To the design office, after my visit to a firm that rents small pick-and-place cells to packers and assembly shops.

They need a pneumatic parallel gripper with two jaws that close on a common centre. Hirers bump it, change fingers often and seldom clean it. Returned units are rebuilt by the firm's own fitters with hand tools.

**Performance**
- Listed as size 20, by custom the bore in millimetres.
- Each jaw moves 7 mm and grips with at least 63 N at 6 bar, equally inward and outward. One stroke takes about 90 ms.
- Friction grip on parts up to 0.6 kg.
- Each jaw withstands 120 N along its height and 5 N m about any axis, at rest.
- No play felt at the fingers while gripping, repeatability 0.05 mm, centring within 0.2 mm.
- 5 million cycles between rebuilds.

**Surroundings**
- Indoors, 5 to 60 °C, filtered air at 2 to 8 bar. The cell has the valve and stop circuit.
- At most 75 mm wide, 65 mm deep and 85 mm high above the plate, without fingers or fittings, and 550 g.

**What it must fit**
- Their plates: two M6 screws from below, 50.5 mm apart, tightened to 6 N m, each in a 9 mm H8 counterbore 2.1 mm deep for location.
- Their fingers: a 9 mm thick post with a 5 mm cross hole for the screw and, 7.5 mm below it, a 4 mm one for a dowel.
- M5 hose fittings.
- Norgren M/50 magnetic switches, 6.4 by 5.1 mm in section.

**Business**
- 5,000 a year, at a factory cost of about 65 dollars.
- We are a small pneumatics maker. The budget covers one large tool for the housing, and our assemblers can't measure and sort parts to match.

**Design reasoning**

**One push, two equal grips**

I start with the force. A 20 mm bore has 314 mm², so 6 bar gives 188 N and 8 bar gives 251 N. Two jaws at 63 N, with a friction of 0.2 and a safety factor of 4, hold 2 × 63 × 0.2 / 4 = 6.3 N, which is just over 0.6 kg. So 63 N is the figure to protect, in both directions.

An upright piston under the jaws is the obvious layout, and it would fit within 85 mm. But it needs a rod and a rod seal. An 8 mm rod takes 50 of the 314 mm², so one direction would be 16% weaker. I lay the piston across the gripper instead, with a sealed end in a blind bore at each side. Both faces are whole. The middle is open to the air, so the housing can split there without a gasket, and each half holds one bore. The two halves can then be the same part, which suits a budget for one large tool.

A driver rises from the middle of the piston and carries two 4 mm pins. Each pin slides in an inclined slot under its jaw, and the slots are mirrored, so one push moves the jaws apart or together. The pins push about 28 mm above the piston's axis, and two guide rings 35.7 mm apart take that tilt. After 10 N of seal drag and about 24 N of ring friction (0.1), 154 N is left, or 77 N a pin.

The slot angle settles the rest. At 45° to the jaws' travel and a slot friction of 0.12, a jaw gets 77 × 0.88 / 1.12 = 61 N before its guides take anything, which is too little. At 50° it gets 72 N, and the piston travels 7 × tan 50° = 8.34 mm. At 60° the pin would swing 6.1 mm either way, and with its 2 mm radius it would run out of a jaw foot 12.8 mm deep. I choose 50°.

The piston must not turn, or the jaws lose their centre. The driver therefore ends in a fork that slides on a fixed pillar with 0.05 mm of play. The middle housing screw passes through the same pillar.

**Sprung cheeks against play**

A plain slide 20.5 mm long is cheap. But the grip acts at least 26 mm above the pin's push, and at a friction of 0.1 that leaves 72 / (1 + 0.2 × 26 / 20.5) = 57 N. It also needs play to run. So each jaw runs on two rows of five 3 mm balls, in pointed grooves that bear at 45°. The grooves lie in the hardened jaw and in a hardened rail bonded into each half of the housing. One rail serves both jaws.

Balls need preload, and the usual way is to grade them for size, which our assemblers can't do. I let the housing squeeze the rows. The halves meet only round the cylinder and in the mounting ears. Above the cylinder each is relieved by 0.1 mm, and three screws with disc springs draw the two cheeks onto the balls. Left whole, the waist below the cheeks would be a channel 14 mm deep, too stiff to take up the scatter of unsorted parts. A 3 mm slot therefore cuts its side walls and leaves the back wall as a hinge, 4 mm thick in the middle and 2.6 mm at the ends.

The springs give about 430 N each, 1,290 N in all. They act 7.3 mm above the hinge and the balls sit 14.6 mm above it, so half arrives: 645 N a cheek, 322 N a row, 64 N a ball. A 63 N grip at the finger screw, 26 mm above the pin's push, puts 44 N on an end ball, less than its preload. The pin also thrusts the jaw sideways with 77 N, which takes about 8 N a ball from one row, so the margin is small. The setting needs no gauge: snug, then 30° more.

**Castings, moulding and steel**

At 10,000 half shells a year a die pays, and the 550 g limit leaves room for zinc, which casts the thin walls and cored pockets well. The die asks for 1 to 3° of draft on most walls. I leave 0.3 mm of stock where the joint face, bore, rail seat and pillar flanks are milled. The switch slots are 6.5 mm round with a 5.2 mm mouth, and 1.95 mm of wall remains between them and the pressurised bore.

Both jaws start as one investment casting in 420 stainless, and only the hand of the milled slot differs. At the 5 mm finger hole, 5 N m across the 9 mm thickness gives 5,000 / (10 × 9² / 6) = 37 MPa, which is little for hardened steel, even tripled at the hole's edge.

The piston and driver are one moulding in glass-filled polyamide. Its neck, 19.2 by 10 mm, sees 251 N about 18 mm above it, or roughly 14 MPa. Its life at that stress, hot, damp and notched at the root, has still to be worked out. Polyamide swells, so it stays clear of the bore's wall, where split acetal rings run with 0.2 mm of play. The pins are hardened bearing steel.

The plate's M6 screws pull on steel nuts trapped in the ears, since hired units are refitted often and threads in zinc would wear. At 6 N m a screw pulls about 5,000 N, which the nut's flange spreads over 36 mm², or 137 MPa on the zinc. Zinc creeps under that, faster at 60 °C, so I must work out what clamping force lasts, and widen the flange if it is too little. A loose 9 mm sleeve in each nut locates the gripper on the plate.

I buy the polyurethane lip seals, magnets, balls, dowels, screws, hexagon nuts and disc springs.

**Air, assembly and rebuild**

There are no cables inside. The front M5 port opens the jaws and the rear one shuts them. Behind each port a 0.65 mm orifice sets the speed. Two magnets in the piston face the switch slots.

The rear shell lies joint up. In go dowels, rail and mounting nuts, then the piston with its pins, magnets, seals and rings. The rear ball rows follow, then the jaws, each slid along its slot onto its pin, then the front rows and the front shell. Four cylinder screws close the joint at 1 N m, about 1,250 N each against 251 N of air. The three sprung screws come next, and the sleeves last. A fitter changes seals by the reverse route with a cross-head screwdriver, as hexagonal pockets hold the nuts. The screws carry threadlocker, so a rebuild needs new ones.

**Against the brief**

- Size: met. 64.6 mm wide, also with the jaws open, 57 mm deep over the ports and 73 mm high, against 75, 65 and 85 mm.
- Mass: met, at 473 g of the 550 g allowed.
- Stroke: met. The bore floors stop the piston after 8.34 mm, which is 7 mm a jaw.
- Grip: to be tested. I expect 69 N after 3 N of ball drag, equal both ways. If friction rises to 0.15 in rings and slots it falls to 61 N and misses, so the grease must be chosen by measured friction before release.
- Payload: follows the grip, at the friction assumed above.
- 90 ms a stroke: to be tested. I estimate about 70 ms from the port, before valve and hoses.
- Air from 2 bar: about 18 N a jaw by the same sum; to be tested.
- 120 N along the height: to be tested with the moments. With the jaw open it acts 8.5 mm outside the middle of the ball rows, so an end ball bears about 40 N, less than its preload.
- 5 N m: to be tested. About the travel axis it puts 5,000 / 12.6 = 397 N on a row, more than the preload, so the balls wedge the cheeks apart. With both jaws loaded at once, a corner of the hinge may just yield. About the depth axis it is much the same, and about the vertical axis one end of each row goes slack. This is a rating for survival, not for accuracy. Bumps aren't covered by it, and need a knock test with the stronger hinge.
- Play: missed at 8 bar by the sum below, and to be tested at 6 bar. At 6 bar the sums above leave little margin for a grip at the finger screw, and near the ends of travel, where the pin pushes off centre, an end ball may go slack. At 8 bar a jaw grips with about 95 N, which puts 67 N on an end ball, more than its preload, and longer fingers add to that. Before release the disc springs must press harder, by a force still to be worked out for 8 bar, the ends of travel and the longest finger allowed. The added ball drag comes off the grip.
- Repeatability and centring: to be tested. The fork adds 0.025 mm either way, or about 0.05 mm when its play lets the piston twist. That can use up the whole 0.05 mm of repeatability, so the fork must fit closer.
- 5 to 60 °C: to be tested hot. I expect heat and moisture to take 0.13 mm of the rings' 0.2 mm.
- 5 million cycles: missed as drawn, and to be tested once the hinge is stronger. The hinge is the weak spot. At 8 bar and the worst fit I expect almost no reserve against fatigue in its roots. It must be made stronger before the die is ordered, worked out with the harder springs and for 5 N m on both jaws; a stiffer hinge may take up less scatter.
- Plate, fingers, fittings and switches: met by the sizes given, for fittings that seal within the port's 8 mm recess. The nuts are 50.5 mm apart, the sleeves stand out 2 mm, and the posts' 5 and 4 mm holes are 7.5 mm apart. The plate screws' lasting hold is open, as said above. Whether the switches sense the magnets reliably is to be tested.
- Hand-tool rebuild: met, except that the rails are bonded and the drive pins pressed in, so a worn one means a new half shell or piston.
- One large tool: met by the repeated shell.
- No sorting: to be tested with the stronger hinge, as the sprung cheeks must still take up the scatter of unsorted parts.
- 65 dollars: not costed, and neither are the two check valves packed with each gripper. Both sums are due before the die is ordered. The single die, the common jaw casting, the one-piece piston and the ungraded balls serve it.

Three more points stay open. The grip is lost when the air is. A part could then fall on someone, so no gripper goes out on hire without a piloted check valve at each port, with a hand vent to free a caught finger. The valves keep the cylinder under pressure even with the hoses off, so it must be vented by hand before anyone changes fingers or opens the housing. How long they hold and whether they open at 2 bar must be tested, and they add cost and stroke time. I buy the valves with their vents and pack two with each gripper. They screw into the ports as hose fittings do and, like those, aren't drawn. The model doesn't yet have the harder disc springs, the stronger hinge or the closer fork. The jaws close the ends of their channel only in part, so dust can reach the grease of units that are seldom cleaned. Wipers or covers must be added there. The sleeves are loose and can get lost when a unit comes off its plate, so the nuts must be changed to hold them.

design.py (build123d, millimetres) builds the pieces and their assembly, and ends with product, the parts list, where each made piece names the folder of its shop programs. Its other words: bodies: what moves as one, the first standing still; joins: how the copies of a body hold; joints: a tree, each at 0 in the pose drawn; loose: taken away before the rest moves; flexible: thin and springy; stops: copies that meet at the end of a range; loops: pins that close a linkage; couples: gears, screws, belts and cables; order: each copy with the way it comes from, and how far; show: about six seconds of the product at work; stands: false if it is held, hung or bolted down; mounted: what a wall, door or bench holds; set: formed after fitting; along: threaded on before the wire is fixed; planet: wheels on a carrier; part_of: the larger machine; yearly: how many are made in a year; spec: the ratings, loads, sizes and flows of such a product; drives: what moves each axis; tools: tool points with their payload; tolerances: datums, sizes and fits that matter, by piece. Part 1 of 2:

FILE: design.py
"""Pneumatic parallel gripper, size 20: a cross piston drives two ball-guided jaws through inclined slots."""
from functools import cache
from math import cos, degrees, pi, radians, sin, tan

from build123d import *


# Shells, jaws and piston are built lying on the joint of the shells: X is jaw travel, Y the height (_H) over the
# mounting face, and Z the depth from the joint. Sizes of drafted faces hold at the parting.
# The housing is two identical shells

# Stroke and ratings
STROKE = 7  # of each jaw
SLOT_ANGLE, RIGHT_HAND, LEFT_HAND = 50, 1, -1  # from the jaws' travel
RATIO = tan(radians(SLOT_ANGLE))
PISTON_STROKE = RATIO * STROKE
OPENED = 4.5
BAR, MOST_BAR = 6, 8
STROKE_SECONDS = 0.09
GRIP_NEWTONS, STATIC_NEWTONS, STATIC_NEWTON_MM = 63, 120, 5000  # on each jaw
PAYLOAD_KG = 0.6  # an estimate: held by friction of 0.2, with a safety factor of 4

# Die casting and machining
DRAFT, CORE_DRAFT, PIN_DRAFT, POCKET_DRAFT = 1, 2.5, 1.3, 3
STOCK, REAM_STOCK, DRILL_POINT = 0.3, 0.2, 140
CORE_R, EDGE_R, ROOT_R, POCKET_R = 0.3, 0.5, 0.8, 1

# Cylinder block
AXIS_H = 13.5
BLOCK_X, BLOCK_DEPTH, BLOCK_TOP, BLOCK_CHAMFER = 19.3, 25, 30.5, 3.5
BOSS_D, BOSS_DEPTH = 18, 28.5
BARREL_D, ARCH_X, ARCH_LEAN = 23.8, 11.4, 30
SENSOR_X, SENSOR_D, SENSOR_MOUTH, SENSOR_LIP_R = 15.2, 6.5, 5.2, 1.1  # 6.5 mm round switch slot, for Norgren M/50 switches (6.4 x 5.1)
BARREL_DRAFT = 0.6  # little, so that the switch slots need little milling
WAIST_X, WAIST_DEPTH = 18.5, 14
BORE_D, BORE_DEPTH = 20, 23.5
MOUTH_D, MOUTH_DEPTH, LEAD_ANGLE = 20.8, 9.8, 30  # the seal's way past the driver's window
LEAD_END = MOUTH_DEPTH + (MOUTH_D - BORE_D) / 2 / tan(radians(LEAD_ANGLE))
PORT_D, PORT_PITCH, PORT_THREAD, PORT_DRILLED = 5, 0.8, 5, 6.25  # M5 air port
RECESS_D, RECESS_DEPTH = 8, 0.4  # the wide mouth is a seat for the sealing ring, and only its M5 middle is threaded
PORT_FACE = BOSS_DEPTH - RECESS_DEPTH
ORIFICE_D = 0.65  # fixed restrictor, which sets the time of a stroke
DOWEL_D, DOWEL_LENGTH, DOWEL_X, DOWEL_H, DOWEL_REAMED, DOWEL_DRILLED = 2.5, 8, 16.8, 25.5, 4.2, 4.8
DOWELS = [(-DOWEL_X, DOWEL_H), (DOWEL_X, DOWEL_H)]
SAVER, SAVER_WALL, SAVER_DEPTH, SAVER_DRAFT = [(5, 22.5), (11.5, 28.3)], 1.7, 21, 1.7  # metal saver over the bore
RING_IN, RING_OUT, RING_DEPTH, PORT_END = 4.2, 7.3, 25.3, 20.6  # the port's stub stands in a hollow and enters the piston's cup

# Mounting ears
EAR_X, EAR_DEPTH, EAR_ROOT_X, EAR_TOP = 32.3, 14.5, 20.3, 3.2
PAD_DEPTH, PAD_TOP, PAD_R, PAD_BLEND = 8, 9.9, 5.5, 5
MOUNT_X, MOUNT_D, MOUNT_PITCH, MOUNT_HOLE_D = 25.25, 6, 1, 8.2
# Each mounting nut's foot stops short of the mounting face, so that its flange always clamps the ear to the host
BUSH_D, BUSH_GRIP, BUSH_SHORT, NUT_CHAMFER = 10.6, 0.02, 0.1, 0.1  # the shells clamp the foot; the host's screw takes 6 N m
FLANGE_D, FLANGE_AF, FLANGE_BOTTOM, FLANGE_TOP = 13, 11.2, 4.2, 7.2  # holds the ear down; its flats bear the screw's torque
TRAP_WIDTH, TRAP_FLOOR, TRAP_ROOF, TRAP_DEPTH, TRAP_R = FLANGE_AF + 0.1, FLANGE_BOTTOM + BUSH_SHORT, 7.8, 6.8, 4
SLEEVE_D, SLEEVE_BORE, SLEEVE_LENGTH, SLEEVE_PLAY, SLEEVE_CHAMFER = 9, 6.4, 4, 0.02, 0.3  # 9 mm centring sleeve, H8 seat

# Guide head
HEAD_X, HEAD_DEPTH, HEAD_BOTTOM, HEAD_EAVES, HEAD_TOP, HEAD_R = 29.6, 16.7, 32.8, 42.7, 50.7, 1.5
BRIDGE_X, BRIDGE_UNDER, BRIDGE_TOP, BRIDGE_SUNK = 7.5, 51, 52.7, 0.1
CHANNEL_DEPTH, CHANNEL_FLOOR, KEEL = 5, 34, 0.7
ROOM_X, ROOM_BOTTOM, ROOM_TOP, ROOM_DEPTH = 28.4, 39.6, 49.2, 7.1  # for the jaws' feet
CHEEK_RELIEF = 0.1  # the shells meet only below the waist; above it the head screws draw the two cheeks onto the balls
# Under the head's overhang a slot parts the waist's side walls, so that each cheek hinges on the waist's back wall alone
FLEXURE_LENGTH, FLEXURE_THICK, FLEXURE_ROOT_R, FLEXURE_CROWN_R = 3, 4, 1, 120
FLEXURE_H, FLEXURE_DEPTH = BLOCK_TOP, WAIST_DEPTH - FLEXURE_THICK
PILLAR_X, PILLAR_BOTTOM, PILLAR_TOP, FLANK_LOW, FLANK_HIGH = 6.5, 34, 39.2, 35, 39.1
FORK_PLAY, FLANK_CUT = 0.05, 4  # the driver's fork slides on the pillar's milled flanks, which centres the jaws
PILLAR_R, FLANK_ROOT_R = 4.3, 0.2  # the flanks begin above the fork's round roots, and run straight to beyond the piston's stops

# Housing screws: JIS B 1111 pan heads in ISO 4032 nuts, with threadlocker
# The cylinder screws close the joint at 1 N m. The head screws then set the guides from outside: each is turned 30 degrees past the
# point where it is snug and the jaws have no play, so that its disc spring presses with about 430 N, a ball row bears 320 N and a jaw drags with 3 N
SCREW_D, SCREW_PITCH, SCREW_HOLE_D, SCREW_GAP = 4, 0.7, 4.3, 0.4
PAN_D, PAN_HEIGHT, PAN_CROWN = 7, 2.6, 0.8
CROSS_SPAN, CROSS_WIDTH, CROSS_DEPTH, CROSS_TURN = 4.4, 1, 2.2, 45
NUT_AF, NUT_HEIGHT, NUT_FACE_D = 7, 3.2, 6.7
HEX_AF, HEX_R = 7.7, 0.6
BLOCK_SCREW_X, BLOCK_SCREW_DH, BLOCK_SCREW_LENGTH, BLOCK_SCREW_SEAT = 13.9, 8.1, 45, 20.4
HEAD_SCREW_X, HEAD_SCREW_H, HEAD_SCREW_LENGTH, HEAD_SCREW_SEAT = 21.3, 37.8, 30, 12.5
WASHER_THICK, WASHER_FREE, WASHER_FITTED, WASHER_R = 0.7, 0.77, 0.73, 0.1  # disc spring under each head screw; it may be pressed flat
BLOCK_SCREWS = [(sx * BLOCK_SCREW_X, AXIS_H + sz * BLOCK_SCREW_DH) for sx, sz in ((-1, 1), (1, -1), (1, 1), (-1, -1))]
HEAD_SCREWS = [(sx * HEAD_SCREW_X, HEAD_SCREW_H) for sx in (0, -1, 1)]
SCREW_SETS = ((BLOCK_SCREWS, BLOCK_SCREW_SEAT, BLOCK_DEPTH), (HEAD_SCREWS, HEAD_SCREW_SEAT, HEAD_DEPTH))

# Jaw, where it stands when shut
POST_IN, POST_OUT, POST_THICK, POST_TOP, POST_ROOT_R, POST_EDGE_R = 10, 25, 9, 73, 3, 0.7
POST_X = (POST_IN + POST_OUT) / 2
FINGER_HOLES = ((5, 67.2), (4, 59.7))  # diameter, height
HOLE_CHAMFER = 0.3
FOOT_IN, FOOT_BOTTOM, FOOT_TOP, APRON_BOTTOM = 0.5, HEAD_SCREW_H + SCREW_D / 2 + SCREW_GAP, 50, 37.2
RAIL_OUT, RAIL_DEPTH, RAIL_TOP, SOLE_DEPTH, SOLE_TOP = 21, 5.7, 48.8, 6.4, 42.5
RAIL_X = (FOOT_IN + RAIL_OUT) / 2
SLOT_ROOF, SLOT_PLAY = 42.9, 0.03

# Ball guides
BALL_D, BALL_COUNT, BALL_PITCH, BALL_DEPTH, BALL_H = 3, 5, 3.7, 6.3, 45.1
BALL_ROW = [((k - BALL_COUNT // 2) * BALL_PITCH, 0) for k in range(BALL_COUNT)]
RACE_R, CONTACT_ANGLE = 0.53 * BALL_D, 45  # pointed-arch grooves: each ball bears at four points
PRELOAD = 0.002  # what a contact yields under the head screws' springs
TRACK_LENGTH, TRACK_WIDTH, TRACK_THICK, TRACK_CHAMFER = 53, 4.2, 1.9, 0.7
SEAT_X, SEAT_DEPTH, SEAT_END_R, SEAT_ROOT_R, GLUE_GAP = 28.1, 8.8, 1.6, 0.5, 0.02  # the roots clear the rail's chamfers, so that its back lies on the floor
SEAT_WIDTH = TRACK_WIDTH + 2 * GLUE_GAP
SEAT_TOLERANCE = 0.015  # on the seat's depth from the joint face, within what the disc springs draw shut
CAGE_LENGTH, CAGE_WIDTH, CAGE_THICK, CAGE_R, CAGE_POCKET_D = 20.4, 4.6, 1, 1.5, 3.06
TAB_WIDTH, TAB_REACH, TAB_PLAY = 3, 1.1, 0.2  # the retainer's tab runs in a notch of the jaw, which keeps the row in its groove
NOTCH_LENGTH, NOTCH_FLOOR = TAB_WIDTH + STROKE / 2 + 2 * TAB_PLAY, BALL_H + CAGE_WIDTH / 2 - TAB_PLAY
CAGE_SHUT_X = RAIL_X + STROKE / 4

# Piston with its driver; heights from the mounting face
PISTON_LENGTH, PISTON_D, PISTON_CHAMFER = 2 * BORE_DEPTH - PISTON_STROKE, 19.3, 0.3  # only the guide rings touch the bore
COLLAR_D, COLLAR_LENGTH, CUP_D, MOULD_DRAFT = 19.7, 16, 12, 0.5
SEAL_BORE, SEAL_WIDTH, SEAL_LIP, SEAL_HEEL, SEAL_PRESS = 16, 2, 0.5, 0.3, 0.3
GROOVE_START, GROOVE_WIDTH = 14.2, 2.2
BAND_D, BAND_BORE, BAND_WIDTH, BAND_GAP, BAND_CHAMFER = BORE_D - 0.2, 17.4, 2.8, 1, 0.1  # split guide ring; its play leaves the polyamide room to swell
BEAD_D, BEAD_WIDTH, BEAD_PLAY = 16.7, 0.9, 0.1  # the ring's inner bead snaps into a groove
BAND_Z = (GROOVE_START + GROOVE_WIDTH + PISTON_LENGTH / 2) / 2
DRIVER_THICK, DRIVER_TOP, DRIVER_R, NECK_R, FLARE_R = 10, 39.7, 1.5, 1.5, 5
STEM_X, STEM_TOP, HORN_X, HORN_BOTTOM = 9.6, 23.5, 16, 29
HOLLOW_THICK, HOLLOWS = 3.4, ((11.4, 18), (7, 8))  # width and floor; cored from above, so that the neck is a closed box
FORK_X, FORK_BOTTOM, FORK_R = PILLAR_X + FORK_PLAY / 2, 33.3, 3
WINDOW_GAP, WINDOW_DEPTH = 0.6, 9.7
PIN_D, PIN_X, PIN_TOP, PIN_SHANK, PIN_CHAMFER = 4, 11.5, 42.3, 10, 0.2  # the head ends below the root of the jaw's slot
PIN_LEAD, PRESS = 0.3, 0.03
PIN_CORE_D, PIN_CORE_EXTRA = 3.45, 0.6  # as moulded, before reaming
MAGNET_D, MAGNET_THICK, MAGNET_X, MAGNET_CHAMFER, MAGNET_PLAY = 4, 3, 7.1, 0.15, 0.2  # both poled the same way along the travel
LUG_WIDTH, LUG_REACH, LUG_END = 1.5, 0.8, 9.3  # heat-staked over each magnet
SLOT_X, SLOT_WIDTH = PIN_X - STROKE / 2, PIN_D + SLOT_PLAY
DRIVER_SIDE = [(STEM_X, AXIS_H), (STEM_X, STEM_TOP), (HORN_X, HORN_BOTTOM), (HORN_X, DRIVER_TOP)]
DRIVER_FORK = [(FORK_X - STOCK, DRIVER_TOP), (FORK_X - STOCK, FORK_BOTTOM + STOCK)]  # as moulded

STANDING = (Align.CENTER, Align.CENTER, Align.MIN)
PARTING = Plane.XY.offset(-STOCK)


def lean(length, angle):
    return length * tan(radians(angle))


def drill_tip(diameter):
    return lean(diameter / 2, 90 - DRILL_POINT / 2)


def panel(x0, x1, h0, h1, radius=0):
    """A rectangle between two corners."""
    with BuildSketch() as sketch:
        with Locations(((x0 + x1) / 2, (h0 + h1) / 2)):
            Rectangle(x1 - x0, h1 - h0)
        if radius:
            fillet(sketch.vertices(), radius)
    return sketch.sketch


def symmetric(half, radius=0):
    """An outline from its right half, listed upward."""
    with BuildSketch() as sketch:
        Polygon(*half, *[(-x, h) for x, h in reversed(half)], align=None)
        if radius:
            fillet(sketch.vertices(), radius)
    return sketch.sketch


def over_barrel(half, diameter):
    """A symmetric outline that rides on a circle about the piston's axis."""
    with BuildSketch() as sketch:
        add(symmetric(half))
        with Locations((0, AXIS_H)):
            Circle(diameter / 2, mode=Mode.SUBTRACT)
        fillet(sketch.vertices(), POCKET_R)
    return sketch.sketch


def driver_outline(half):
    """The neck flares in a wide arc round the upper cylinder screws, and the fork has round roots."""
    with BuildSketch() as sketch:
        add(symmetric(half))
        for height, radius in ((STEM_TOP, FLARE_R), (HORN_BOTTOM, DRIVER_R), (DRIVER_TOP, POCKET_R), (FORK_BOTTOM + STOCK, FORK_R)):
            if any(h == height for _, h in half):
                fillet(sketch.vertices().filter_by_position(Axis.Y, height - 0.01, height + 0.01), radius)
    return sketch.sketch


def switch_slots(stock=0):
    """The section of both slots for the proximity switches."""
    with BuildSketch() as sketch, Locations((0, AXIS_H)), PolarLocations(SENSOR_X, 2):
        Circle(SENSOR_D / 2 - stock)
        Rectangle(SENSOR_D, SENSOR_MOUTH - 2 * stock, align=(Align.MIN, Align.CENTER))
    return sketch.sketch


def raceway(stock=0):
    """The section of a ball groove that lies toward +X from the ball's centre: a pointed arch of two arcs."""
    offset, angle = RACE_R - BALL_D / 2 + PRELOAD, radians(CONTACT_ANGLE)
    with BuildSketch() as sketch:
        for side, mode in ((1, Mode.ADD), (-1, Mode.INTERSECT)):
            with Locations((-offset * cos(angle), side * offset * sin(angle))):
                Circle(RACE_R - stock, mode=mode)
    return sketch.sketch


def core(outline, start, end, angle):
    """A drafted die core between two depths, with a rounded tip."""
    with BuildPart() as part:
        extrude(Plane.XY.offset(start) * outline, end - start)
        draft(part.faces().filter_by(Axis.Z, reverse=True), Plane.XY.offset(start), angle)
        fillet(part.edges().group_by(Axis.Z)[-1], CORE_R)
    return part.part


def turned(*profile):
    """A solid of revolution about Z, from (radius, z) corners."""
    with BuildPart() as part:
        with BuildSketch(Plane.XZ):
            Polygon(*profile, align=None)
        revolve(axis=Axis.Z)
    return part.part


def sharp_edges(part):
    """The edges at which two faces meet at an angle."""
    normals = {}
    for face in part.faces():
        for edge in face.edges():
            normals.setdefault(edge, []).append(face.normal_at(edge @ 0.5))
    return ShapeList(edge for edge, pair in normals.items() if pair[0].get_angle(pair[-1]) > 5)


def cylinder_block():
    """Half of the cylinder block, with the slots for the proximity switches, the mounting ears and their pads."""
    bottom = -STOCK - lean(BLOCK_DEPTH, DRAFT)
    wide, deep = EAR_X + PAD_R, BOSS_DEPTH
    with BuildPart() as barrel:
        with BuildSketch(PARTING) as section:
            add(panel(-BLOCK_X, BLOCK_X, EAR_TOP / 2, BLOCK_TOP))
            add(switch_slots(STOCK + lean(BLOCK_DEPTH, BARREL_DRAFT)), mode=Mode.SUBTRACT)
            fillet(section.vertices().filter_by_position(Axis.Y, PAD_TOP, AXIS_H + SENSOR_D), SENSOR_LIP_R)
        extrude(amount=deep)
        draft(barrel.faces().filter_by(Axis.Z, reverse=True).sort_by(Axis.Y)[:-1], PARTING, BARREL_DRAFT)
        draft(barrel.faces().sort_by(Axis.Y)[-1], PARTING, DRAFT)
    with BuildPart() as block:
        with BuildSketch(Plane.XZ.offset(-EAR_TOP / 2)) as pads:
            RectangleRounded(2 * (EAR_X + EDGE_R), 2 * PAD_DEPTH, PAD_R)
            Rectangle(2 * WAIST_X, 2 * EAR_DEPTH)
            fillet(pads.vertices().sort_by_distance((0, 0))[:4], PAD_BLEND)
            Rectangle(2 * WAIST_X, 2 * EAR_DEPTH, mode=Mode.SUBTRACT)
        extrude(amount=-PAD_TOP)
        extrude(PARTING * panel(-wide, wide, 0, PAD_TOP), deep, taper=DRAFT, mode=Mode.INTERSECT)
        add(barrel.part)
        extrude(PARTING * panel(-wide, wide, bottom, EAR_TOP), deep, taper=DRAFT)
        roots = block.edges().filter_by_position(Axis.Y, EAR_TOP - 1, EAR_TOP).filter_by_position(Axis.Z, 0, BLOCK_DEPTH)
        fillet(roots.filter_by_position(Axis.X, -EAR_X - 1, EAR_X + 1), ROOT_R)
        with BuildSketch(Plane.XZ) as plan:
            add(symmetric([(EAR_X, -STOCK), (EAR_X - lean(EAR_DEPTH + STOCK, DRAFT), EAR_DEPTH), (EAR_ROOT_X, BLOCK_DEPTH)]))
            fillet(plan.vertices().filter_by_position(Axis.Y, 0, deep), ROOT_R)
        extrude(amount=2 * BLOCK_TOP, both=True, mode=Mode.INTERSECT)
        chamfer(block.faces().sort_by(Axis.Z)[-1].edges().sort_by(Axis.Y)[-1], BLOCK_CHAMFER)
        fillet([e for e in sharp_edges(block.part) if e.center().Z > 0 and e.center().Y > 1 and abs(e.center().X) > 1], EDGE_R)
    return block.part


def guide_head():
    """Half of the guide head, with its blended roof slope, the bridge between the jaws and the keel under the channel."""
    with BuildSketch(Plane.ZY) as slope:
        Polygon((HEAD_DEPTH + 1, HEAD_EAVES - 1), (HEAD_DEPTH + 1, HEAD_EAVES + HEAD_DEPTH), (0, HEAD_EAVES + HEAD_DEPTH), align=None)
    with BuildPart() as bridge:
        with BuildSketch(PARTING) as section:
            foot, root = BRIDGE_X + 2 * ROOT_R, HEAD_TOP - BRIDGE_SUNK
            add(symmetric([(foot, FOOT_TOP), (foot, root), (BRIDGE_X, root), (BRIDGE_X, BRIDGE_TOP)]))
            fillet(section.vertices().filter_by_position(Axis.X, -BRIDGE_X, BRIDGE_X), ROOT_R)
        extrude(amount=HEAD_DEPTH - CHANNEL_DEPTH)
        draft(bridge.faces().filter_by(Axis.Z, reverse=True), PARTING, DRAFT)
        extrude(slope.sketch, HEAD_X, both=True, mode=Mode.SUBTRACT)
    with BuildPart() as head:
        extrude(PARTING * panel(-HEAD_X, HEAD_X, BLOCK_TOP, HEAD_TOP), HEAD_DEPTH + STOCK, taper=DRAFT)
        extrude(slope.sketch, HEAD_X, both=True, mode=Mode.SUBTRACT)
        fillet([e for e in head.edges() if e.center().Z > 0 and e.center().Y > HEAD_BOTTOM], HEAD_R)
        with BuildSketch(Plane.ZY):
            Polygon((-STOCK, 0), (BLOCK_DEPTH, 0), (BLOCK_DEPTH, HEAD_BOTTOM + lean(BLOCK_DEPTH - CHANNEL_DEPTH, DRAFT)),
                    (CHANNEL_DEPTH, HEAD_BOTTOM), (-STOCK, HEAD_BOTTOM - KEEL), align=None)
        extrude(amount=EAR_X, both=True, mode=Mode.SUBTRACT)
        add(bridge.part)
    return head.part


def arch(growth):
    """The section of the hollow between the feet, which follows the lower screw pockets and the barrel."""
    with BuildSketch() as hollow:
        add(symmetric([(ARCH_X + growth - lean(h, ARCH_LEAN), h) for h in (-2, AXIS_H)]))
        with Locations((0, AXIS_H)):
            Circle(BARREL_D / 2 - growth, mode=Mode.SUBTRACT)
        fillet(hollow.vertices().group_by(Axis.Y)[-1], EDGE_R + lean(BLOCK_DEPTH, DRAFT) + growth)
    return hollow.sketch


@cache
def shell_skin():
    """The outside of the half shell, as the die's cavity forms it."""
    with BuildPart() as skin:
        add(cylinder_block())
        with Locations((0, AXIS_H, BLOCK_DEPTH)):
            rise = BOSS_DEPTH - BLOCK_DEPTH
            Cone(BOSS_D / 2 + lean(rise, CORE_DRAFT), BOSS_D / 2, rise, align=STANDING)
        boss_rims = skin.edges(Select.LAST).filter_by(GeomType.CIRCLE).sort_by(Axis.Z)
        fillet([boss_rims[0], boss_rims[-1]], ROOT_R)
        loft([Plane.XY.offset(depth) * arch(lean(depth - BLOCK_DEPTH, DRAFT)) for depth in (-1, BLOCK_DEPTH + 1)], ruled=True, mode=Mode.SUBTRACT)
        extrude(PARTING * panel(-WAIST_X, WAIST_X, BLOCK_TOP - 2, CHANNEL_FLOOR), WAIST_DEPTH + STOCK, taper=DRAFT)
        add(guide_head())
        fillet(skin.edges().filter_by(Axis.X).filter_by_position(Axis.Z, WAIST_DEPTH - 0.01, WAIST_DEPTH + 0.01), ROOT_R)

        # One pocket takes a screw's head in the front shell and its nut in the rear one.
        with BuildSketch(mode=Mode.PRIVATE) as hexagon:
            RegularPolygon(HEX_AF / 2, 6, major_radius=False)
            fillet(hexagon.vertices(), HEX_R)
        for places, seat, face in SCREW_SETS:
            pocket = core(hexagon.sketch, 0, face - seat, POCKET_DRAFT)
            with Locations(Plane.XY.offset(face)), Locations(*places), Locations(Rot(Y=180)):
                add(pocket, mode=Mode.SUBTRACT)

        # A cored lead for the port's drill
        with Locations((0, AXIS_H, PORT_FACE - PORT_THREAD)):
            mouth_r, length = (PORT_D - PORT_PITCH) / 2 - STOCK, RECESS_DEPTH + PORT_THREAD
            Cone(mouth_r - lean(length, CORE_DRAFT), mouth_r, length, align=STANDING, mode=Mode.SUBTRACT)
    return skin.part


@cache
def shell_rooms():
    """The inside of the half shell, as the die's cores form it"""
    with BuildPart() as rooms:
        # The jaws' channel: open at both ends, and upward beside the bridge
        with BuildSketch(Plane.ZY):
            Polygon((-STOCK, CHANNEL_FLOOR - KEEL), (CHANNEL_DEPTH, CHANNEL_FLOOR),
                    (CHANNEL_DEPTH, BRIDGE_UNDER - lean(CHANNEL_DEPTH + STOCK, CORE_DRAFT)), (-STOCK, BRIDGE_UNDER), align=None)
        extrude(amount=EAR_X, both=True)

        # In its wall: room for the jaws' rails, and the rough track seat
        seat_half = SEAT_WIDTH / 2 - STOCK
        add(core(panel(-ROOM_X, ROOM_X, ROOM_BOTTOM, ROOM_TOP, ROOT_R), CHANNEL_DEPTH, ROOM_DEPTH, POCKET_DRAFT))
        add(core(panel(STOCK - SEAT_X, SEAT_X - STOCK, BALL_H - seat_half, BALL_H + seat_half, SEAT_END_R), CHANNEL_DEPTH, SEAT_DEPTH - STOCK, POCKET_DRAFT))

        # The driver's window with the middle head screw's pillar in it, and a metal saver behind it
        with BuildSketch(mode=Mode.PRIVATE) as window:
            add(driver_outline(DRIVER_SIDE))
            offset(amount=WINDOW_GAP)
        add(core(window.sketch, -STOCK, WINDOW_DEPTH, CORE_DRAFT))
        with BuildSketch(mode=Mode.PRIVATE) as pillar:
            add(panel(-PILLAR_X - STOCK, PILLAR_X + STOCK, PILLAR_BOTTOM, PILLAR_TOP))
            fillet(pillar.vertices().group_by(Axis.Y)[-1], ROOT_R)
            fillet(pillar.vertices().group_by(Axis.Y)[0], PILLAR_R)
        add(core(pillar.sketch, -1, WINDOW_DEPTH + 1, -DRAFT), mode=Mode.SUBTRACT)
        add(core(over_barrel(SAVER, BORE_D + 2 * SAVER_WALL), CHANNEL_DEPTH, SAVER_DEPTH, SAVER_DRAFT))

        # The rough bore, with the port's stub and a ring hollow in its floor
        cast_r = BORE_D / 2 - STOCK
        with BuildPart(mode=Mode.PRIVATE) as bore:
            floor = BORE_DEPTH - STOCK
            add(turned((0, -STOCK), (MOUTH_D / 2 + lean(MOUTH_DEPTH + STOCK, PIN_DRAFT), -STOCK), (MOUTH_D / 2, MOUTH_DEPTH), (cast_r, MOUTH_DEPTH + STOCK),
                       (cast_r - lean(BORE_DEPTH - MOUTH_DEPTH, PIN_DRAFT), floor), (RING_OUT, floor), (RING_OUT - lean(RING_DEPTH - floor, 2 * POCKET_DRAFT), RING_DEPTH),
                       (RING_IN + lean(RING_DEPTH - PORT_END, POCKET_DRAFT), RING_DEPTH), (RING_IN, PORT_END), (0, PORT_END)))
            fillet(bore.edges().group_by(Axis.Z)[-1], ROOT_R)
            fillet(bore.edges().filter_by_position(Axis.Z, floor - 0.01, floor + 0.01).filter_by(GeomType.CIRCLE), EDGE_R)
        with Locations((0, AXIS_H)):
            add(bore.part)

        # Screw holes
        for places, seat, _ in SCREW_SETS:
            length = seat + STOCK
            with Locations(PARTING), Locations(*places):
                Cone(SCREW_HOLE_D / 2 + lean(length, PIN_DRAFT), SCREW_HOLE_D / 2, length, align=STANDING)

        # Half of each mounting nut's rough seat, and of the hole over it
        for x in (-MOUNT_X, MOUNT_X):
            for diameter, amount in ((MOUNT_HOLE_D, TRAP_ROOF - STOCK - PAD_TOP), (BUSH_D - 2 * STOCK, PAD_TOP)):
                with BuildSketch(Plane.XZ.offset(STOCK - TRAP_ROOF)), Locations((x, -STOCK)):
                    SlotCenterToCenter(2 * STOCK, diameter, rotation=90)
                extrude(amount=amount)
            for height, diameter in ((PAD_TOP - HOLE_CHAMFER, MOUNT_HOLE_D), (PAD_TOP + HOLE_CHAMFER, MOUNT_HOLE_D + 4 * HOLE_CHAMFER)):
                with BuildSketch(Plane.XZ.offset(-height)), Locations((x, -STOCK)):
                    SlotCenterToCenter(2 * STOCK, diameter, rotation=90)
            loft(ruled=True)
        split(bisect_by=PARTING)
    return rooms.part


def milled(outline, depth, root_r):
    """A cut from the joint face, with a rounded root."""
    with BuildPart() as cut:
        extrude(outline, depth)
        fillet(cut.edges().group_by(Axis.Z)[-1], root_r)
    return cut.part


def flexure_slot():
    """Right across the waist. Its crowned floor thins the flexure toward both ends, which the overhanging head loads most."""
    with BuildPart() as slot:
        with BuildSketch(Plane.XZ.offset(-FLEXURE_H)):
            Rectangle(2 * HEAD_X, 2 * BLOCK_DEPTH)
            with Locations((0, FLEXURE_DEPTH + FLEXURE_CROWN_R)):
                Circle(FLEXURE_CROWN_R, mode=Mode.SUBTRACT)
        extrude(amount=FLEXURE_LENGTH / 2, both=True)
        fillet(slot.edges().filter_by(GeomType.CIRCLE), FLEXURE_ROOT_R)
    return slot.part


def make_half_shell():
    with BuildPart() as shell:
        add(shell_skin())
        add(shell_rooms(), mode=Mode.SUBTRACT)

        # Machined: joint face and its relief, the flexure's slot, base, track seat, pillar flanks, bore, port, switch slots, dowel holes and the mounting nuts' seats
        split(bisect_by=Plane.XY)
        extrude(panel(-EAR_X, EAR_X, BLOCK_TOP, POST_TOP), CHEEK_RELIEF, mode=Mode.SUBTRACT)
        add(flexure_slot(), mode=Mode.SUBTRACT)
        split(bisect_by=Plane.XZ, keep=Keep.BOTTOM)
        extrude(switch_slots(), BLOCK_DEPTH, mode=Mode.SUBTRACT)
        add(milled(panel(-SEAT_X, SEAT_X, BALL_H - SEAT_WIDTH / 2, BALL_H + SEAT_WIDTH / 2, SEAT_END_R), SEAT_DEPTH, SEAT_ROOT_R), mode=Mode.SUBTRACT)
        with BuildSketch(mode=Mode.PRIVATE) as flanks, Locations((0, (FLANK_LOW + FLANK_HIGH) / 2)), PolarLocations(PILLAR_X + FLANK_CUT / 2, 2):
            SlotCenterToCenter(FLANK_HIGH - FLANK_LOW, FLANK_CUT, rotation=90)
        add(milled(flanks.sketch, WINDOW_DEPTH, FLANK_ROOT_R), mode=Mode.SUBTRACT)
        with Locations((0, AXIS_H)):
            add(turned((RING_OUT - STOCK, MOUTH_DEPTH), (MOUTH_D / 2, MOUTH_DEPTH), (BORE_D / 2, LEAD_END), (BORE_D / 2, BORE_DEPTH),
                       (RING_OUT - STOCK, BORE_DEPTH)), mode=Mode.SUBTRACT)
            drill_r, thread_end, drill_end = (PORT_D - PORT_PITCH) / 2, PORT_FACE - PORT_THREAD, PORT_FACE - PORT_DRILLED
            add(turned((0, drill_end - drill_tip(2 * drill_r)), (drill_r, drill_end), (drill_r, thread_end), (PORT_D / 2, thread_end),
                       (PORT_D / 2, PORT_FACE - HOLE_CHAMFER), (PORT_D / 2 + HOLE_CHAMFER, PORT_FACE),
                       (RECESS_D / 2, PORT_FACE), (RECESS_D / 2, BOSS_DEPTH), (0, BOSS_DEPTH)), mode=Mode.SUBTRACT)
            Cylinder(ORIFICE_D / 2, BOSS_DEPTH, align=STANDING, mode=Mode.SUBTRACT)
        with Locations(*DOWELS):
            r, drill_r = DOWEL_D / 2, (DOWEL_D - REAM_STOCK) / 2
            add(turned((0, 0), (r + HOLE_CHAMFER, 0), (r, HOLE_CHAMFER), (r, DOWEL_REAMED), (drill_r, DOWEL_REAMED),
                       (drill_r, DOWEL_DRILLED), (0, DOWEL_DRILLED + drill_tip(2 * drill_r))), mode=Mode.SUBTRACT)
        with BuildSketch(Plane.XZ), Locations((-MOUNT_X, 0), (MOUNT_X, 0)):
            Circle(BUSH_D / 2)
        extrude(amount=-FLANGE_TOP, mode=Mode.SUBTRACT)
        with BuildSketch(Plane.XZ.offset(-TRAP_FLOOR)), Locations((-MOUNT_X, 0), (MOUNT_X, 0)):
            RectangleRounded(TRAP_WIDTH, 2 * TRAP_DEPTH, TRAP_R)
        extrude(amount=TRAP_FLOOR - TRAP_ROOF, mode=Mode.SUBTRACT)
    return shell.part


def jaw_body(stock=0):
    """Post, foot and the two grooved rails with their notches; with stock in the grooves and on the sides, the casting of either jaw."""
    screw_room = SCREW_D / 2 + SCREW_GAP
    with BuildPart() as jaw:
        with BuildSketch() as side:
            # The apron closes the channel's end, and stops short of the outer head screw.
            Polygon((FOOT_IN, FOOT_BOTTOM), (HEAD_SCREW_X + screw_room, FOOT_BOTTOM), (HEAD_SCREW_X + screw_room, APRON_BOTTOM), (POST_OUT, APRON_BOTTOM),
                    (POST_OUT, POST_TOP), (POST_IN, POST_TOP), (POST_IN, FOOT_TOP), (FOOT_IN, FOOT_TOP), align=None)
            fillet(side.vertices().sort_by_distance((POST_IN, FOOT_TOP))[0], POST_ROOT_R)
            fillet(side.vertices().sort_by_distance((HEAD_SCREW_X + screw_room, FOOT_BOTTOM))[0], screw_room)
        extrude(amount=POST_THICK / 2 + stock, both=True)
        fillet([e for e in sharp_edges(jaw.part) if e.center().Y > RAIL_TOP and e.center().X > FOOT_IN + 1], POST_EDGE_R + stock)
        extrude(panel(FOOT_IN, RAIL_OUT, FOOT_BOTTOM, RAIL_TOP), RAIL_DEPTH + stock, both=True)
        extrude(panel(FOOT_IN, RAIL_OUT, FOOT_BOTTOM, SOLE_TOP), SOLE_DEPTH, both=True)
        with BuildSketch(Plane.ZY), Locations((0, BALL_H)), PolarLocations(BALL_DEPTH, 2), Locations(Rot(Z=180)):
            add(raceway(stock))
        extrude(amount=POST_OUT, both=True, mode=Mode.SUBTRACT)
        notch = panel(RAIL_X - NOTCH_LENGTH / 2, RAIL_X + NOTCH_LENGTH / 2, NOTCH_FLOOR, RAIL_TOP + CORE_R, CORE_R)
        for way in (1, -1):
            extrude(Plane.XY.offset(way * POST_THICK / 2) * notch, way * SOLE_DEPTH, mode=Mode.SUBTRACT)
    return jaw.part


def finished_jaw(hand):
    """The jaws differ only in the hand of the drive slot under the foot."""
    with BuildPart() as jaw:
        add(jaw_body())
        for diameter, height in FINGER_HOLES:
            with Locations((POST_X, height)):
                Hole(diameter / 2)
            chamfer(jaw.edges(Select.LAST).filter_by(GeomType.CIRCLE), HOLE_CHAMFER)
        with BuildSketch(Pos(SLOT_X, 0) * Rot(Y=90 - hand * SLOT_ANGLE)):
            add(panel(-SLOT_WIDTH / 2, SLOT_WIDTH / 2, FOOT_BOTTOM - 1, SLOT_ROOF, EDGE_R))
        extrude(amount=2 * RAIL_DEPTH, both=True, mode=Mode.SUBTRACT)
    return jaw.part


def make_right_jaw():
    return finished_jaw(RIGHT_HAND)


def make_left_jaw():
    return finished_jaw(LEFT_HAND)


def pin_holes(diameter, extra=0):
    with BuildPart() as holes:
        with BuildSketch(Plane.XZ.offset(-PIN_TOP)), Locations((-PIN_X, 0), (PIN_X, 0)):
            Circle(diameter / 2)
        extrude(amount=PIN_TOP - DRIVER_TOP + PIN_SHANK + extra)
    return holes.part


def magnet_pocket():
    """Open toward a switch slot. It takes a disc whose axis lies along the piston's."""
    width = MAGNET_D + MAGNET_PLAY
    with BuildPart() as pocket:
        with BuildSketch(), Locations((MAGNET_X + MAGNET_D, AXIS_H)):
            SlotCenterToCenter(2 * MAGNET_D, width)
        extrude(amount=(MAGNET_THICK + MAGNET_PLAY) / 2, both=True)
    return pocket.part


def driver_cores():
    """What is cored from above: the neck's hollow and both pin holes."""
    with BuildPart() as cores:
        for width, floor in HOLLOWS:
            with BuildSketch(Plane.XZ.offset(-PIN_TOP)):
                SlotOverall(width, HOLLOW_THICK)
            extrude(amount=PIN_TOP - floor, taper=MOULD_DRAFT)
        add(pin_holes(PIN_CORE_D, PIN_CORE_EXTRA))
    return cores.part


@cache
def piston_moulding():
    """Spool and forked driver as moulded: both ends cupped, the neck hollow and blended into the spool."""
    face, end = DRIVER_THICK / 2, PISTON_LENGTH / 2
    with BuildPart() as spool:
        with BuildSketch(Plane.XZ) as section:
            Polygon((0, 0), (BORE_D, 0), (BORE_D, face), (COLLAR_D / 2 - lean(face, MOULD_DRAFT), face), (COLLAR_D / 2 - lean(end, MOULD_DRAFT), end), (0, end), align=None)
            fillet(section.vertices().sort_by_distance((COLLAR_D / 2, face))[0], NECK_R)
        revolve(axis=Axis.Z)
    with BuildPart() as piston:
        extrude(driver_outline(DRIVER_SIDE + DRIVER_FORK), face + NECK_R)
        draft(piston.faces().filter_by(Axis.Z, reverse=True), Plane.XY, DRAFT)
        with BuildPart(mode=Mode.INTERSECT):
            extrude(panel(-2 * HORN_X, 2 * HORN_X, 0, PIN_TOP), face)
            add(Pos(0, AXIS_H) * spool.part)
        with Locations((0, AXIS_H)):
            Cone(COLLAR_D / 2, COLLAR_D / 2 - lean(end, MOULD_DRAFT), end, align=STANDING)
        with Locations((0, AXIS_H, face)):
            Cone(CUP_D / 2 - lean(end - face, MOULD_DRAFT), CUP_D / 2, end - face, align=STANDING, mode=Mode.SUBTRACT)
        fillet(piston.edges(Select.LAST).filter_by(GeomType.CIRCLE).sort_by(Axis.Z)[0], DRIVER_R)
        mirror(about=Plane.XY)
        add(driver_cores(), mode=Mode.SUBTRACT)
        with Locations(Rot(), Rot(Y=180)):
            add(magnet_pocket(), mode=Mode.SUBTRACT)
    return piston.part


def piston_blank():
    """Grooves and ring seats turned, fork milled and pin holes reamed, before the magnets are staked in."""
    land, root, seat, end, outside = PISTON_D / 2, SEAL_BORE / 2, BAND_BORE / 2, PISTON_LENGTH / 2, COLLAR_D / 2
    bead, half, groove_end = (BEAD_D - BEAD_PLAY) / 2, (BEAD_WIDTH + BEAD_PLAY) / 2, GROOVE_START + GROOVE_WIDTH
    with BuildPart() as piston:
        add(piston_moulding())
        skin = turned((outside, COLLAR_LENGTH / 2), (outside, end), (seat - PISTON_CHAMFER, end), (seat, end - PISTON_CHAMFER),
                      (seat, BAND_Z + half), (bead, BAND_Z + half), (bead, BAND_Z - half), (seat, BAND_Z - half),
                      (seat, groove_end), (root, groove_end), (root, GROOVE_START), (land, GROOVE_START), (land, COLLAR_LENGTH / 2 + outside - land))
        with Locations((0, AXIS_H)), Locations(Rot(), Rot(Y=180)):
            add(skin, mode=Mode.SUBTRACT)
        extrude(panel(-FORK_X, FORK_X, FORK_BOTTOM, PIN_TOP + FORK_R, FORK_R), DRIVER_THICK, both=True, mode=Mode.SUBTRACT)
        add(pin_holes(PIN_D), mode=Mode.SUBTRACT)
        with Locations(Plane.XZ.offset(-DRIVER_TOP)), Locations((-PIN_X, 0), (PIN_X, 0)):
            Cone(PIN_D / 2 + PIN_LEAD, PIN_D / 2 - PIN_LEAD, 2 * PIN_LEAD, align=STANDING, mode=Mode.SUBTRACT)
    return piston.part


def make_piston():
    with BuildPart() as piston:
        add(piston_blank())
        with BuildSketch():
            with Locations((MAGNET_X, AXIS_H)):
                Rectangle(LUG_END - MAGNET_X, MAGNET_D + MAGNET_PLAY, align=(Align.MIN, Align.CENTER))
                Rectangle(2 * MAGNET_D, MAGNET_D + MAGNET_PLAY - 2 * LUG_REACH, mode=Mode.SUBTRACT)
                Circle(MAGNET_D / 2, mode=Mode.SUBTRACT)
            mirror(about=Plane.YZ)
        extrude(amount=LUG_WIDTH / 2, both=True)
    return piston.part


def make_guide_ring():
    """A split wear band; the two rings bear the piston's tilting moment."""
    inner, outer, half, bead = BAND_BORE / 2, BAND_D / 2, BAND_WIDTH / 2, BEAD_WIDTH / 2
    side = [(BEAD_D / 2, bead), (inner, bead), (inner, half), (outer - BAND_CHAMFER, half), (outer, half - BAND_CHAMFER)]
    with BuildPart() as ring:
        add(turned(*side, *[(r, -z) for r, z in reversed(side)]))
        Box(BAND_D, BAND_GAP, 2 * BAND_WIDTH, align=(Align.MIN, Align.CENTER, Align.CENTER), mode=Mode.SUBTRACT)
    return ring.part


def make_ball_retainer():
    """The middle ball lies at the origin, the jaw toward -Z. The balls snap into spherical pockets."""
    with BuildPart() as retainer:
        extrude(panel(-CAGE_LENGTH / 2, CAGE_LENGTH / 2, -CAGE_WIDTH / 2, CAGE_WIDTH / 2, CAGE_R), CAGE_THICK / 2, both=True)
        extrude(Plane.XY.offset(CAGE_THICK / 2) * panel(-TAB_WIDTH / 2, TAB_WIDTH / 2, CAGE_WIDTH / 2, RAIL_TOP - BALL_H), -CAGE_THICK - TAB_REACH)
        with Locations(*BALL_ROW):
            Sphere(CAGE_POCKET_D / 2, mode=Mode.SUBTRACT)
    return retainer.part


def chamfered_pin(diameter, length, edge):
    with BuildPart() as pin:
        Cylinder(diameter / 2, length, align=STANDING)
        chamfer(pin.edges().filter_by(GeomType.CIRCLE), edge)
    return pin.part


def make_track_rail():
    """A hardened strip with the groove for both jaws' balls. Its back lies on Z = 0."""
    with BuildPart() as track:
        with BuildSketch(Plane.ZY) as section:
            add(panel(-TRACK_THICK, 0, -TRACK_WIDTH / 2, TRACK_WIDTH / 2))
            chamfer(section.vertices().group_by(Axis.X)[-1], TRACK_CHAMFER)
            with Locations((BALL_DEPTH - SEAT_DEPTH, 0)):
                add(raceway(), mode=Mode.SUBTRACT)
        extrude(amount=TRACK_LENGTH / 2, both=True)
    return track.part


def make_drive_pin():
    """The ground head runs in the jaw's slot, and the shank stops on the floor of its hole."""
    # The shank's straight knurl, which bites into the polyamide, is drawn plain
    shank, head, top = (PIN_D + PRESS) / 2, PIN_D / 2, PIN_TOP - DRIVER_TOP
    return turned((0, -PIN_SHANK), (shank - PIN_CHAMFER, -PIN_SHANK), (shank, PIN_CHAMFER - PIN_SHANK), (shank, 0), (head, 0),
                  (head, top - PIN_CHAMFER), (head - PIN_CHAMFER, top), (0, top))


def make_dowel():
    return chamfered_pin(DOWEL_D, DOWEL_LENGTH, DOWEL_D / 10)


def make_magnet():
    return chamfered_pin(MAGNET_D, MAGNET_THICK, MAGNET_CHAMFER)


def make_ball():
    with BuildPart() as ball:
        Sphere(BALL_D / 2)
    return ball.part


def make_centring_sleeve():
    with BuildPart() as sleeve:
        add(chamfered_pin(SLEEVE_D - SLEEVE_PLAY, SLEEVE_LENGTH, SLEEVE_CHAMFER))
        Hole(SLEEVE_BORE / 2)
    return sleeve.part


def make_lip_seal():
    """A U-ring, open toward +Z. Its outer lip is drawn into the bore that it presses on."""
    inner, outer = SEAL_BORE / 2, BORE_D / 2
    middle = (inner + outer) / 2
    return turned((inner, 0), (outer - SEAL_HEEL, 0), (outer + SEAL_PRESS, SEAL_WIDTH - SEAL_HEEL), (outer, SEAL_WIDTH),
                  (outer - SEAL_LIP, SEAL_WIDTH), (middle, SEAL_WIDTH / 2), (inner + SEAL_LIP, SEAL_WIDTH), (inner, SEAL_WIDTH))


def pan_head_screw(length):
    with BuildPart() as cross:
        with BuildSketch(Plane.XY.offset(PAN_HEIGHT - CROSS_DEPTH)):
            Rectangle(CROSS_SPAN, CROSS_WIDTH)
            Rectangle(CROSS_WIDTH, CROSS_SPAN)
            RegularPolygon(1.4 * CROSS_WIDTH, 4)
        extrude(amount=CROSS_DEPTH)
        with Locations((0, 0, PAN_HEIGHT - CROSS_DEPTH)):
            Cone(CROSS_SPAN / 4, CROSS_SPAN / 2, CROSS_DEPTH, align=STANDING, mode=Mode.INTERSECT)
    with BuildPart() as screw:
        with BuildSketch(Plane.XZ) as section:
            with BuildLine():
                r, shoulder = SCREW_D / 2, (PAN_D / 2, PAN_HEIGHT - PAN_CROWN)
                Polyline((0, PAN_HEIGHT), (0, -length), (r - SCREW_PITCH / 2, -length), (r, SCREW_PITCH / 2 - length), (r, 0), (PAN_D / 2, 0), shoulder)
                TangentArc((0, PAN_HEIGHT), shoulder, tangent=(1, 0))
            make_face()
            fillet(section.vertices().sort_by_distance(shoulder)[0], ROOT_R)
            fillet(section.vertices().sort_by_distance((PAN_D / 2, 0))[0], CORE_R)
        revolve(axis=Axis.Z)
        add(cross.part, mode=Mode.SUBTRACT)
    return screw.part


def make_cylinder_screw():
    return pan_head_screw(BLOCK_SCREW_LENGTH)


def make_head_screw():
    return pan_head_screw(HEAD_SCREW_LENGTH)


def make_housing_nut():
    with BuildPart() as nut:
        with BuildSketch():
            RegularPolygon(NUT_AF / 2, 6, major_radius=False)
        extrude(amount=NUT_HEIGHT)
        face_r = NUT_FACE_D / 2
        bevel = lean(SCREW_D + 1 - face_r, 30)
        add(turned((SCREW_D / 2, 0), (face_r, 0), (SCREW_D + 1, bevel), (SCREW_D + 1, NUT_HEIGHT - bevel),
                   (face_r, NUT_HEIGHT), (SCREW_D / 2, NUT_HEIGHT)), mode=Mode.INTERSECT)
    return nut.part


def make_spring_washer():
    """A disc spring as it is fitted, its rim on Z = 0."""
    rise = WASHER_FITTED - WASHER_THICK
    with BuildPart() as washer:
        add(turned((SCREW_HOLE_D / 2, rise), (PAN_D / 2, 0), (PAN_D / 2, WASHER_THICK), (SCREW_HOLE_D / 2, WASHER_FITTED)))
        fillet(washer.edges().filter_by(GeomType.CIRCLE), WASHER_R)
    return washer.part


def make_mounting_nut():
    """A flanged bush, its foot on Z = 0, with the centring sleeve's shouldered seat under the thread."""
    foot, flange, seat, thread, edge = (BUSH_D + BUSH_GRIP) / 2, FLANGE_D / 2, SLEEVE_D / 2, MOUNT_D / 2, NUT_CHAMFER
    with BuildPart() as nut:
        add(turned((seat + edge, 0), (foot - edge, 0), (foot, edge), (foot, FLANGE_BOTTOM), (flange, FLANGE_BOTTOM), (flange, FLANGE_TOP),
                   (thread + edge, FLANGE_TOP), (thread, FLANGE_TOP - edge), (thread, SLEEVE_LENGTH / 2), (seat, SLEEVE_LENGTH / 2), (seat, edge)))
        Box(FLANGE_AF, 2 * FLANGE_D, FLANGE_TOP, align=STANDING, mode=Mode.INTERSECT)
    return nut.part

# Places in the product. The centring sleeves stand out under the mounting face.
LIFT = SLEEVE_LENGTH / 2
FRONT = Pos(0, 0, LIFT) * Rot(X=90)
REAR = Rot(Z=180) * FRONT
PISTON_Y = RATIO * (OPENED - STROKE / 2)
PISTON_AT = Pos(0, PISTON_Y, 0) * FRONT
CAGE_X = CAGE_SHUT_X + OPENED / 2
SIDES = (("right", 1), ("left", -1))
ROWS = [(f"{side} {shell} retainer", side, sx, sy) for shell, sy in (("rear", 1), ("front", -1)) for side, sx in SIDES]
ROWS_AT = [Pos(sx * CAGE_X, 0) * (REAR if sy > 0 else FRONT) * Pos(0, BALL_H, BALL_DEPTH) for _, _, sx, sy in ROWS]

if __name__ == "__main__":
    half_shell, right_jaw, left_jaw, piston = make_half_shell(), make_right_jaw(), make_left_jaw(), make_piston()
    retainer, ball, track, seal = make_ball_retainer(), make_ball(), make_track_rail(), make_lip_seal()
    drive_pin, dowel, magnet, sleeve = make_drive_pin(), make_dowel(), make_magnet(), make_centring_sleeve()
    cylinder_screw, head_screw, nut, mounting_nut = make_cylinder_screw(), make_head_screw(), make_housing_nut(), make_mounting_nut()
    guide_ring, washer = make_guide_ring(), make_spring_washer()
    assembly = Compound(children=[
        REAR * half_shell,  # Half shell-1
        FRONT * half_shell,  # Half shell-2
        FRONT * Pos(OPENED, 0) * right_jaw,  # Right jaw-1
        REAR * Pos(OPENED, 0) * left_jaw,  # Left jaw-1
        PISTON_AT * piston,  # Piston-1
        *[PISTON_AT * Rot(Y=turn) * Pos(0, AXIS_H, GROOVE_START) * seal for turn in (180, 0)],  # Lip seal
        *[PISTON_AT * Rot(Y=turn) * Pos(0, AXIS_H, BAND_Z) * guide_ring for turn in (180, 0)],  # Guide ring
        *[PISTON_AT * Pos(x, AXIS_H, -MAGNET_THICK / 2) * magnet for x in (MAGNET_X, -MAGNET_X)],  # Magnet
        *[Pos(x, PISTON_Y, LIFT + DRIVER_TOP) * drive_pin for x in (PIN_X, -PIN_X)],  # Drive pin
        *[shell * Pos(0, BALL_H, SEAT_DEPTH) * track for shell in (REAR, FRONT)],  # Track rail
        *[row * retainer for row in ROWS_AT],  # Ball retainer
        *[row * Pos(*place) * ball for row in ROWS_AT for place in BALL_ROW],  # Ball
        *[FRONT * Pos(*place, -DOWEL_LENGTH / 2) * dowel for place in DOWELS],  # Dowel
        *[FRONT * Pos(*place, BLOCK_SCREW_SEAT) * Rot(Z=CROSS_TURN) * cylinder_screw for place in BLOCK_SCREWS],  # Cylinder screw
        *[FRONT * Pos(*place, HEAD_SCREW_SEAT) * washer for place in HEAD_SCREWS],  # Spring washer
        *[FRONT * Pos(*place, HEAD_SCREW_SEAT + WASHER_FITTED) * Rot(Z=CROSS_TURN) * head_screw for place in HEAD_SCREWS],  # Head screw
        *[REAR * Pos(*place, seat) * nut for places, seat, _ in SCREW_SETS for place in places],  # Housing nut
        *[Pos(x, 0, LIFT + BUSH_SHORT) * mounting_nut for x in (MOUNT_X, -MOUNT_X)],  # Mounting nut
        *[Pos(x, 0, 0) * sleeve for x in (MOUNT_X, -MOUNT_X)],  # Centring sleeve
    ])


def copies(name, last, first=1):
    return [f"{name}-{k}" for k in range(first, last + 1)]


def balls_of(row):
    return copies("Ball", BALL_COUNT * (row + 1), BALL_COUNT * row + 1)


def screw_entry(length):
    return {"bought": f"cross-recessed pan head screw JIS B 1111 M{SCREW_D}x{length}, with pre-applied threadlocker", "material": "bolt steel 23MnB4", "finish": "zinc steel",
            "threads": [{"male": True, "d": SCREW_D, "pitch": SCREW_PITCH, "from": [0, 0, 0], "to": [0, 0, -length]}]}


def put(names, way, travel):
    return {"put": names, "from": way, "travel": travel}


def ball_rows(shell):
    """Each retainer is filled aside, and laid in as one piece."""
    return [step for k, (row, *_) in enumerate(ROWS) if shell in row
            for step in ({"group": row, "steps": [{"put": [f"Ball retainer-{k + 1}"]}, put(balls_of(k), FROM_FRONT, 10)]}, put([f"@{row}"], FROM_FRONT, 20))]


FROM_FRONT, FROM_REAR, FROM_ABOVE, FROM_BELOW = [0, -1, 0], [0, 1, 0], [0, 0, 1], [0, 0, -1]
SHUT, OPEN = -OPENED, STROKE - OPENED
PISTON_SHUT, PISTON_OPEN = RATIO * SHUT, RATIO * OPEN
THRUST = pi * BORE_D ** 2 / 40  # newtons a bar
BALL_SPIN = degrees(1 / (BALL_D * cos(radians(CONTACT_ANGLE))))  # degrees a millimetre of jaw travel
TILT_NEWTONS = round(STATIC_NEWTON_MM / (FINGER_HOLES[0][1] - BALL_H))  # the rated moment, as a force at the finger screw
JAWS = {"right": "Right jaw-1", "left": "Left jaw-1"}

# Supply: air at 2 to 8 bar from the host's 5/2 valve. The front port opens the jaws and the rear port shuts them.
# There is no cable or board: proximity switches are accessories that read the piston's magnets from the side slots.
product = {
    "name": "Pneumatic parallel gripper, size 20",
    "yearly": 5000,
    "pieces": {
        "Half shell": {"folder": "half_shell", "material": "zinc", "finish": "#c6c6c9 paint"},
        "Right jaw": {"folder": "right_jaw", "material": "stainless steel 420", "finish": "stainless steel"},
        "Left jaw": {"folder": "left_jaw", "material": "stainless steel 420", "finish": "stainless steel"},
        "Piston": {"folder": "piston", "material": "PA6-GF30", "finish": "black plastic", "set": True},
        "Ball retainer": {"folder": "ball_retainer", "material": "acetal (POM)", "finish": "white plastic", "flexible": True},
        "Guide ring": {"folder": "guide_ring", "material": "acetal (POM)", "finish": "white plastic", "flexible": True},
        "Track rail": {"folder": "track_rail", "material": "bearing steel 100Cr6", "finish": "steel"},
        "Centring sleeve": {"folder": "centring_sleeve", "material": "stainless steel 303", "finish": "stainless steel"},
        "Lip seal": {"bought": f"pneumatic piston lip seal (U-cup) {BORE_D}x{SEAL_BORE}x{SEAL_WIDTH}, polyurethane, 10 bar", "material": "TPU", "finish": "blue plastic"},
        "Magnet": {"bought": f"MAGNET {MAGNET_D}x{MAGNET_THICK}"},
        "Drive pin": {"folder": "drive_pin", "material": "bearing steel 100Cr6", "finish": "steel"},
        "Ball": {"bought": f"BALL {BALL_D}"},
        "Dowel": {"bought": f"ISO2338 {DOWEL_D}x{DOWEL_LENGTH}"},
        "Cylinder screw": screw_entry(BLOCK_SCREW_LENGTH),
        "Head screw": screw_entry(HEAD_SCREW_LENGTH),
        "Housing nut": {"bought": f"ISO4032 M{SCREW_D}"},
        "Spring washer": {"bought": f"disc spring washer {PAN_D}x{SCREW_HOLE_D}x{WASHER_THICK}, free height {WASHER_FREE}, captive on its M{SCREW_D} screw",
                          "material": "spring steel", "finish": "zinc steel"},
        "Mounting nut": {"folder": "mounting_nut", "material": "stainless steel 303", "finish": "stainless steel",
                         "threads": [{"male": False, "d": MOUNT_D, "pitch": MOUNT_PITCH, "from": [0, 0, SLEEVE_LENGTH / 2], "to": [0, 0, FLANGE_TOP]}]},
    },
    "bodies": {
        "housing": copies("Half shell", 2),
        "piston": ["Piston-1", *copies("Lip seal", 2), *copies("Guide ring", 2), *copies("Magnet", 2), *copies("Drive pin", 2)],
        "right jaw": ["Right jaw-1"],
        "left jaw": ["Left jaw-1"],
        **{row: [f"Ball retainer-{k + 1}"] for k, (row, *_) in enumerate(ROWS)},
        **{name.lower(): [name] for name in copies("Ball", BALL_COUNT * len(ROWS))},
        **{f"{side} sleeve": [f"Centring sleeve-{k + 1}"] for k, (side, _) in enumerate(SIDES)},
    },
    "joins": [
        *[[name, "Piston-1", "press"] for name in copies("Drive pin", 2)],
        *[["Piston-1", name, "stake"] for name in copies("Magnet", 2)],
        *[[name, "Piston-1", "snap"] for name in copies("Guide ring", 2)],
        *[[rail, shell, "glue"] for rail, shell in zip(copies("Track rail", 2), copies("Half shell", 2))],
    ],
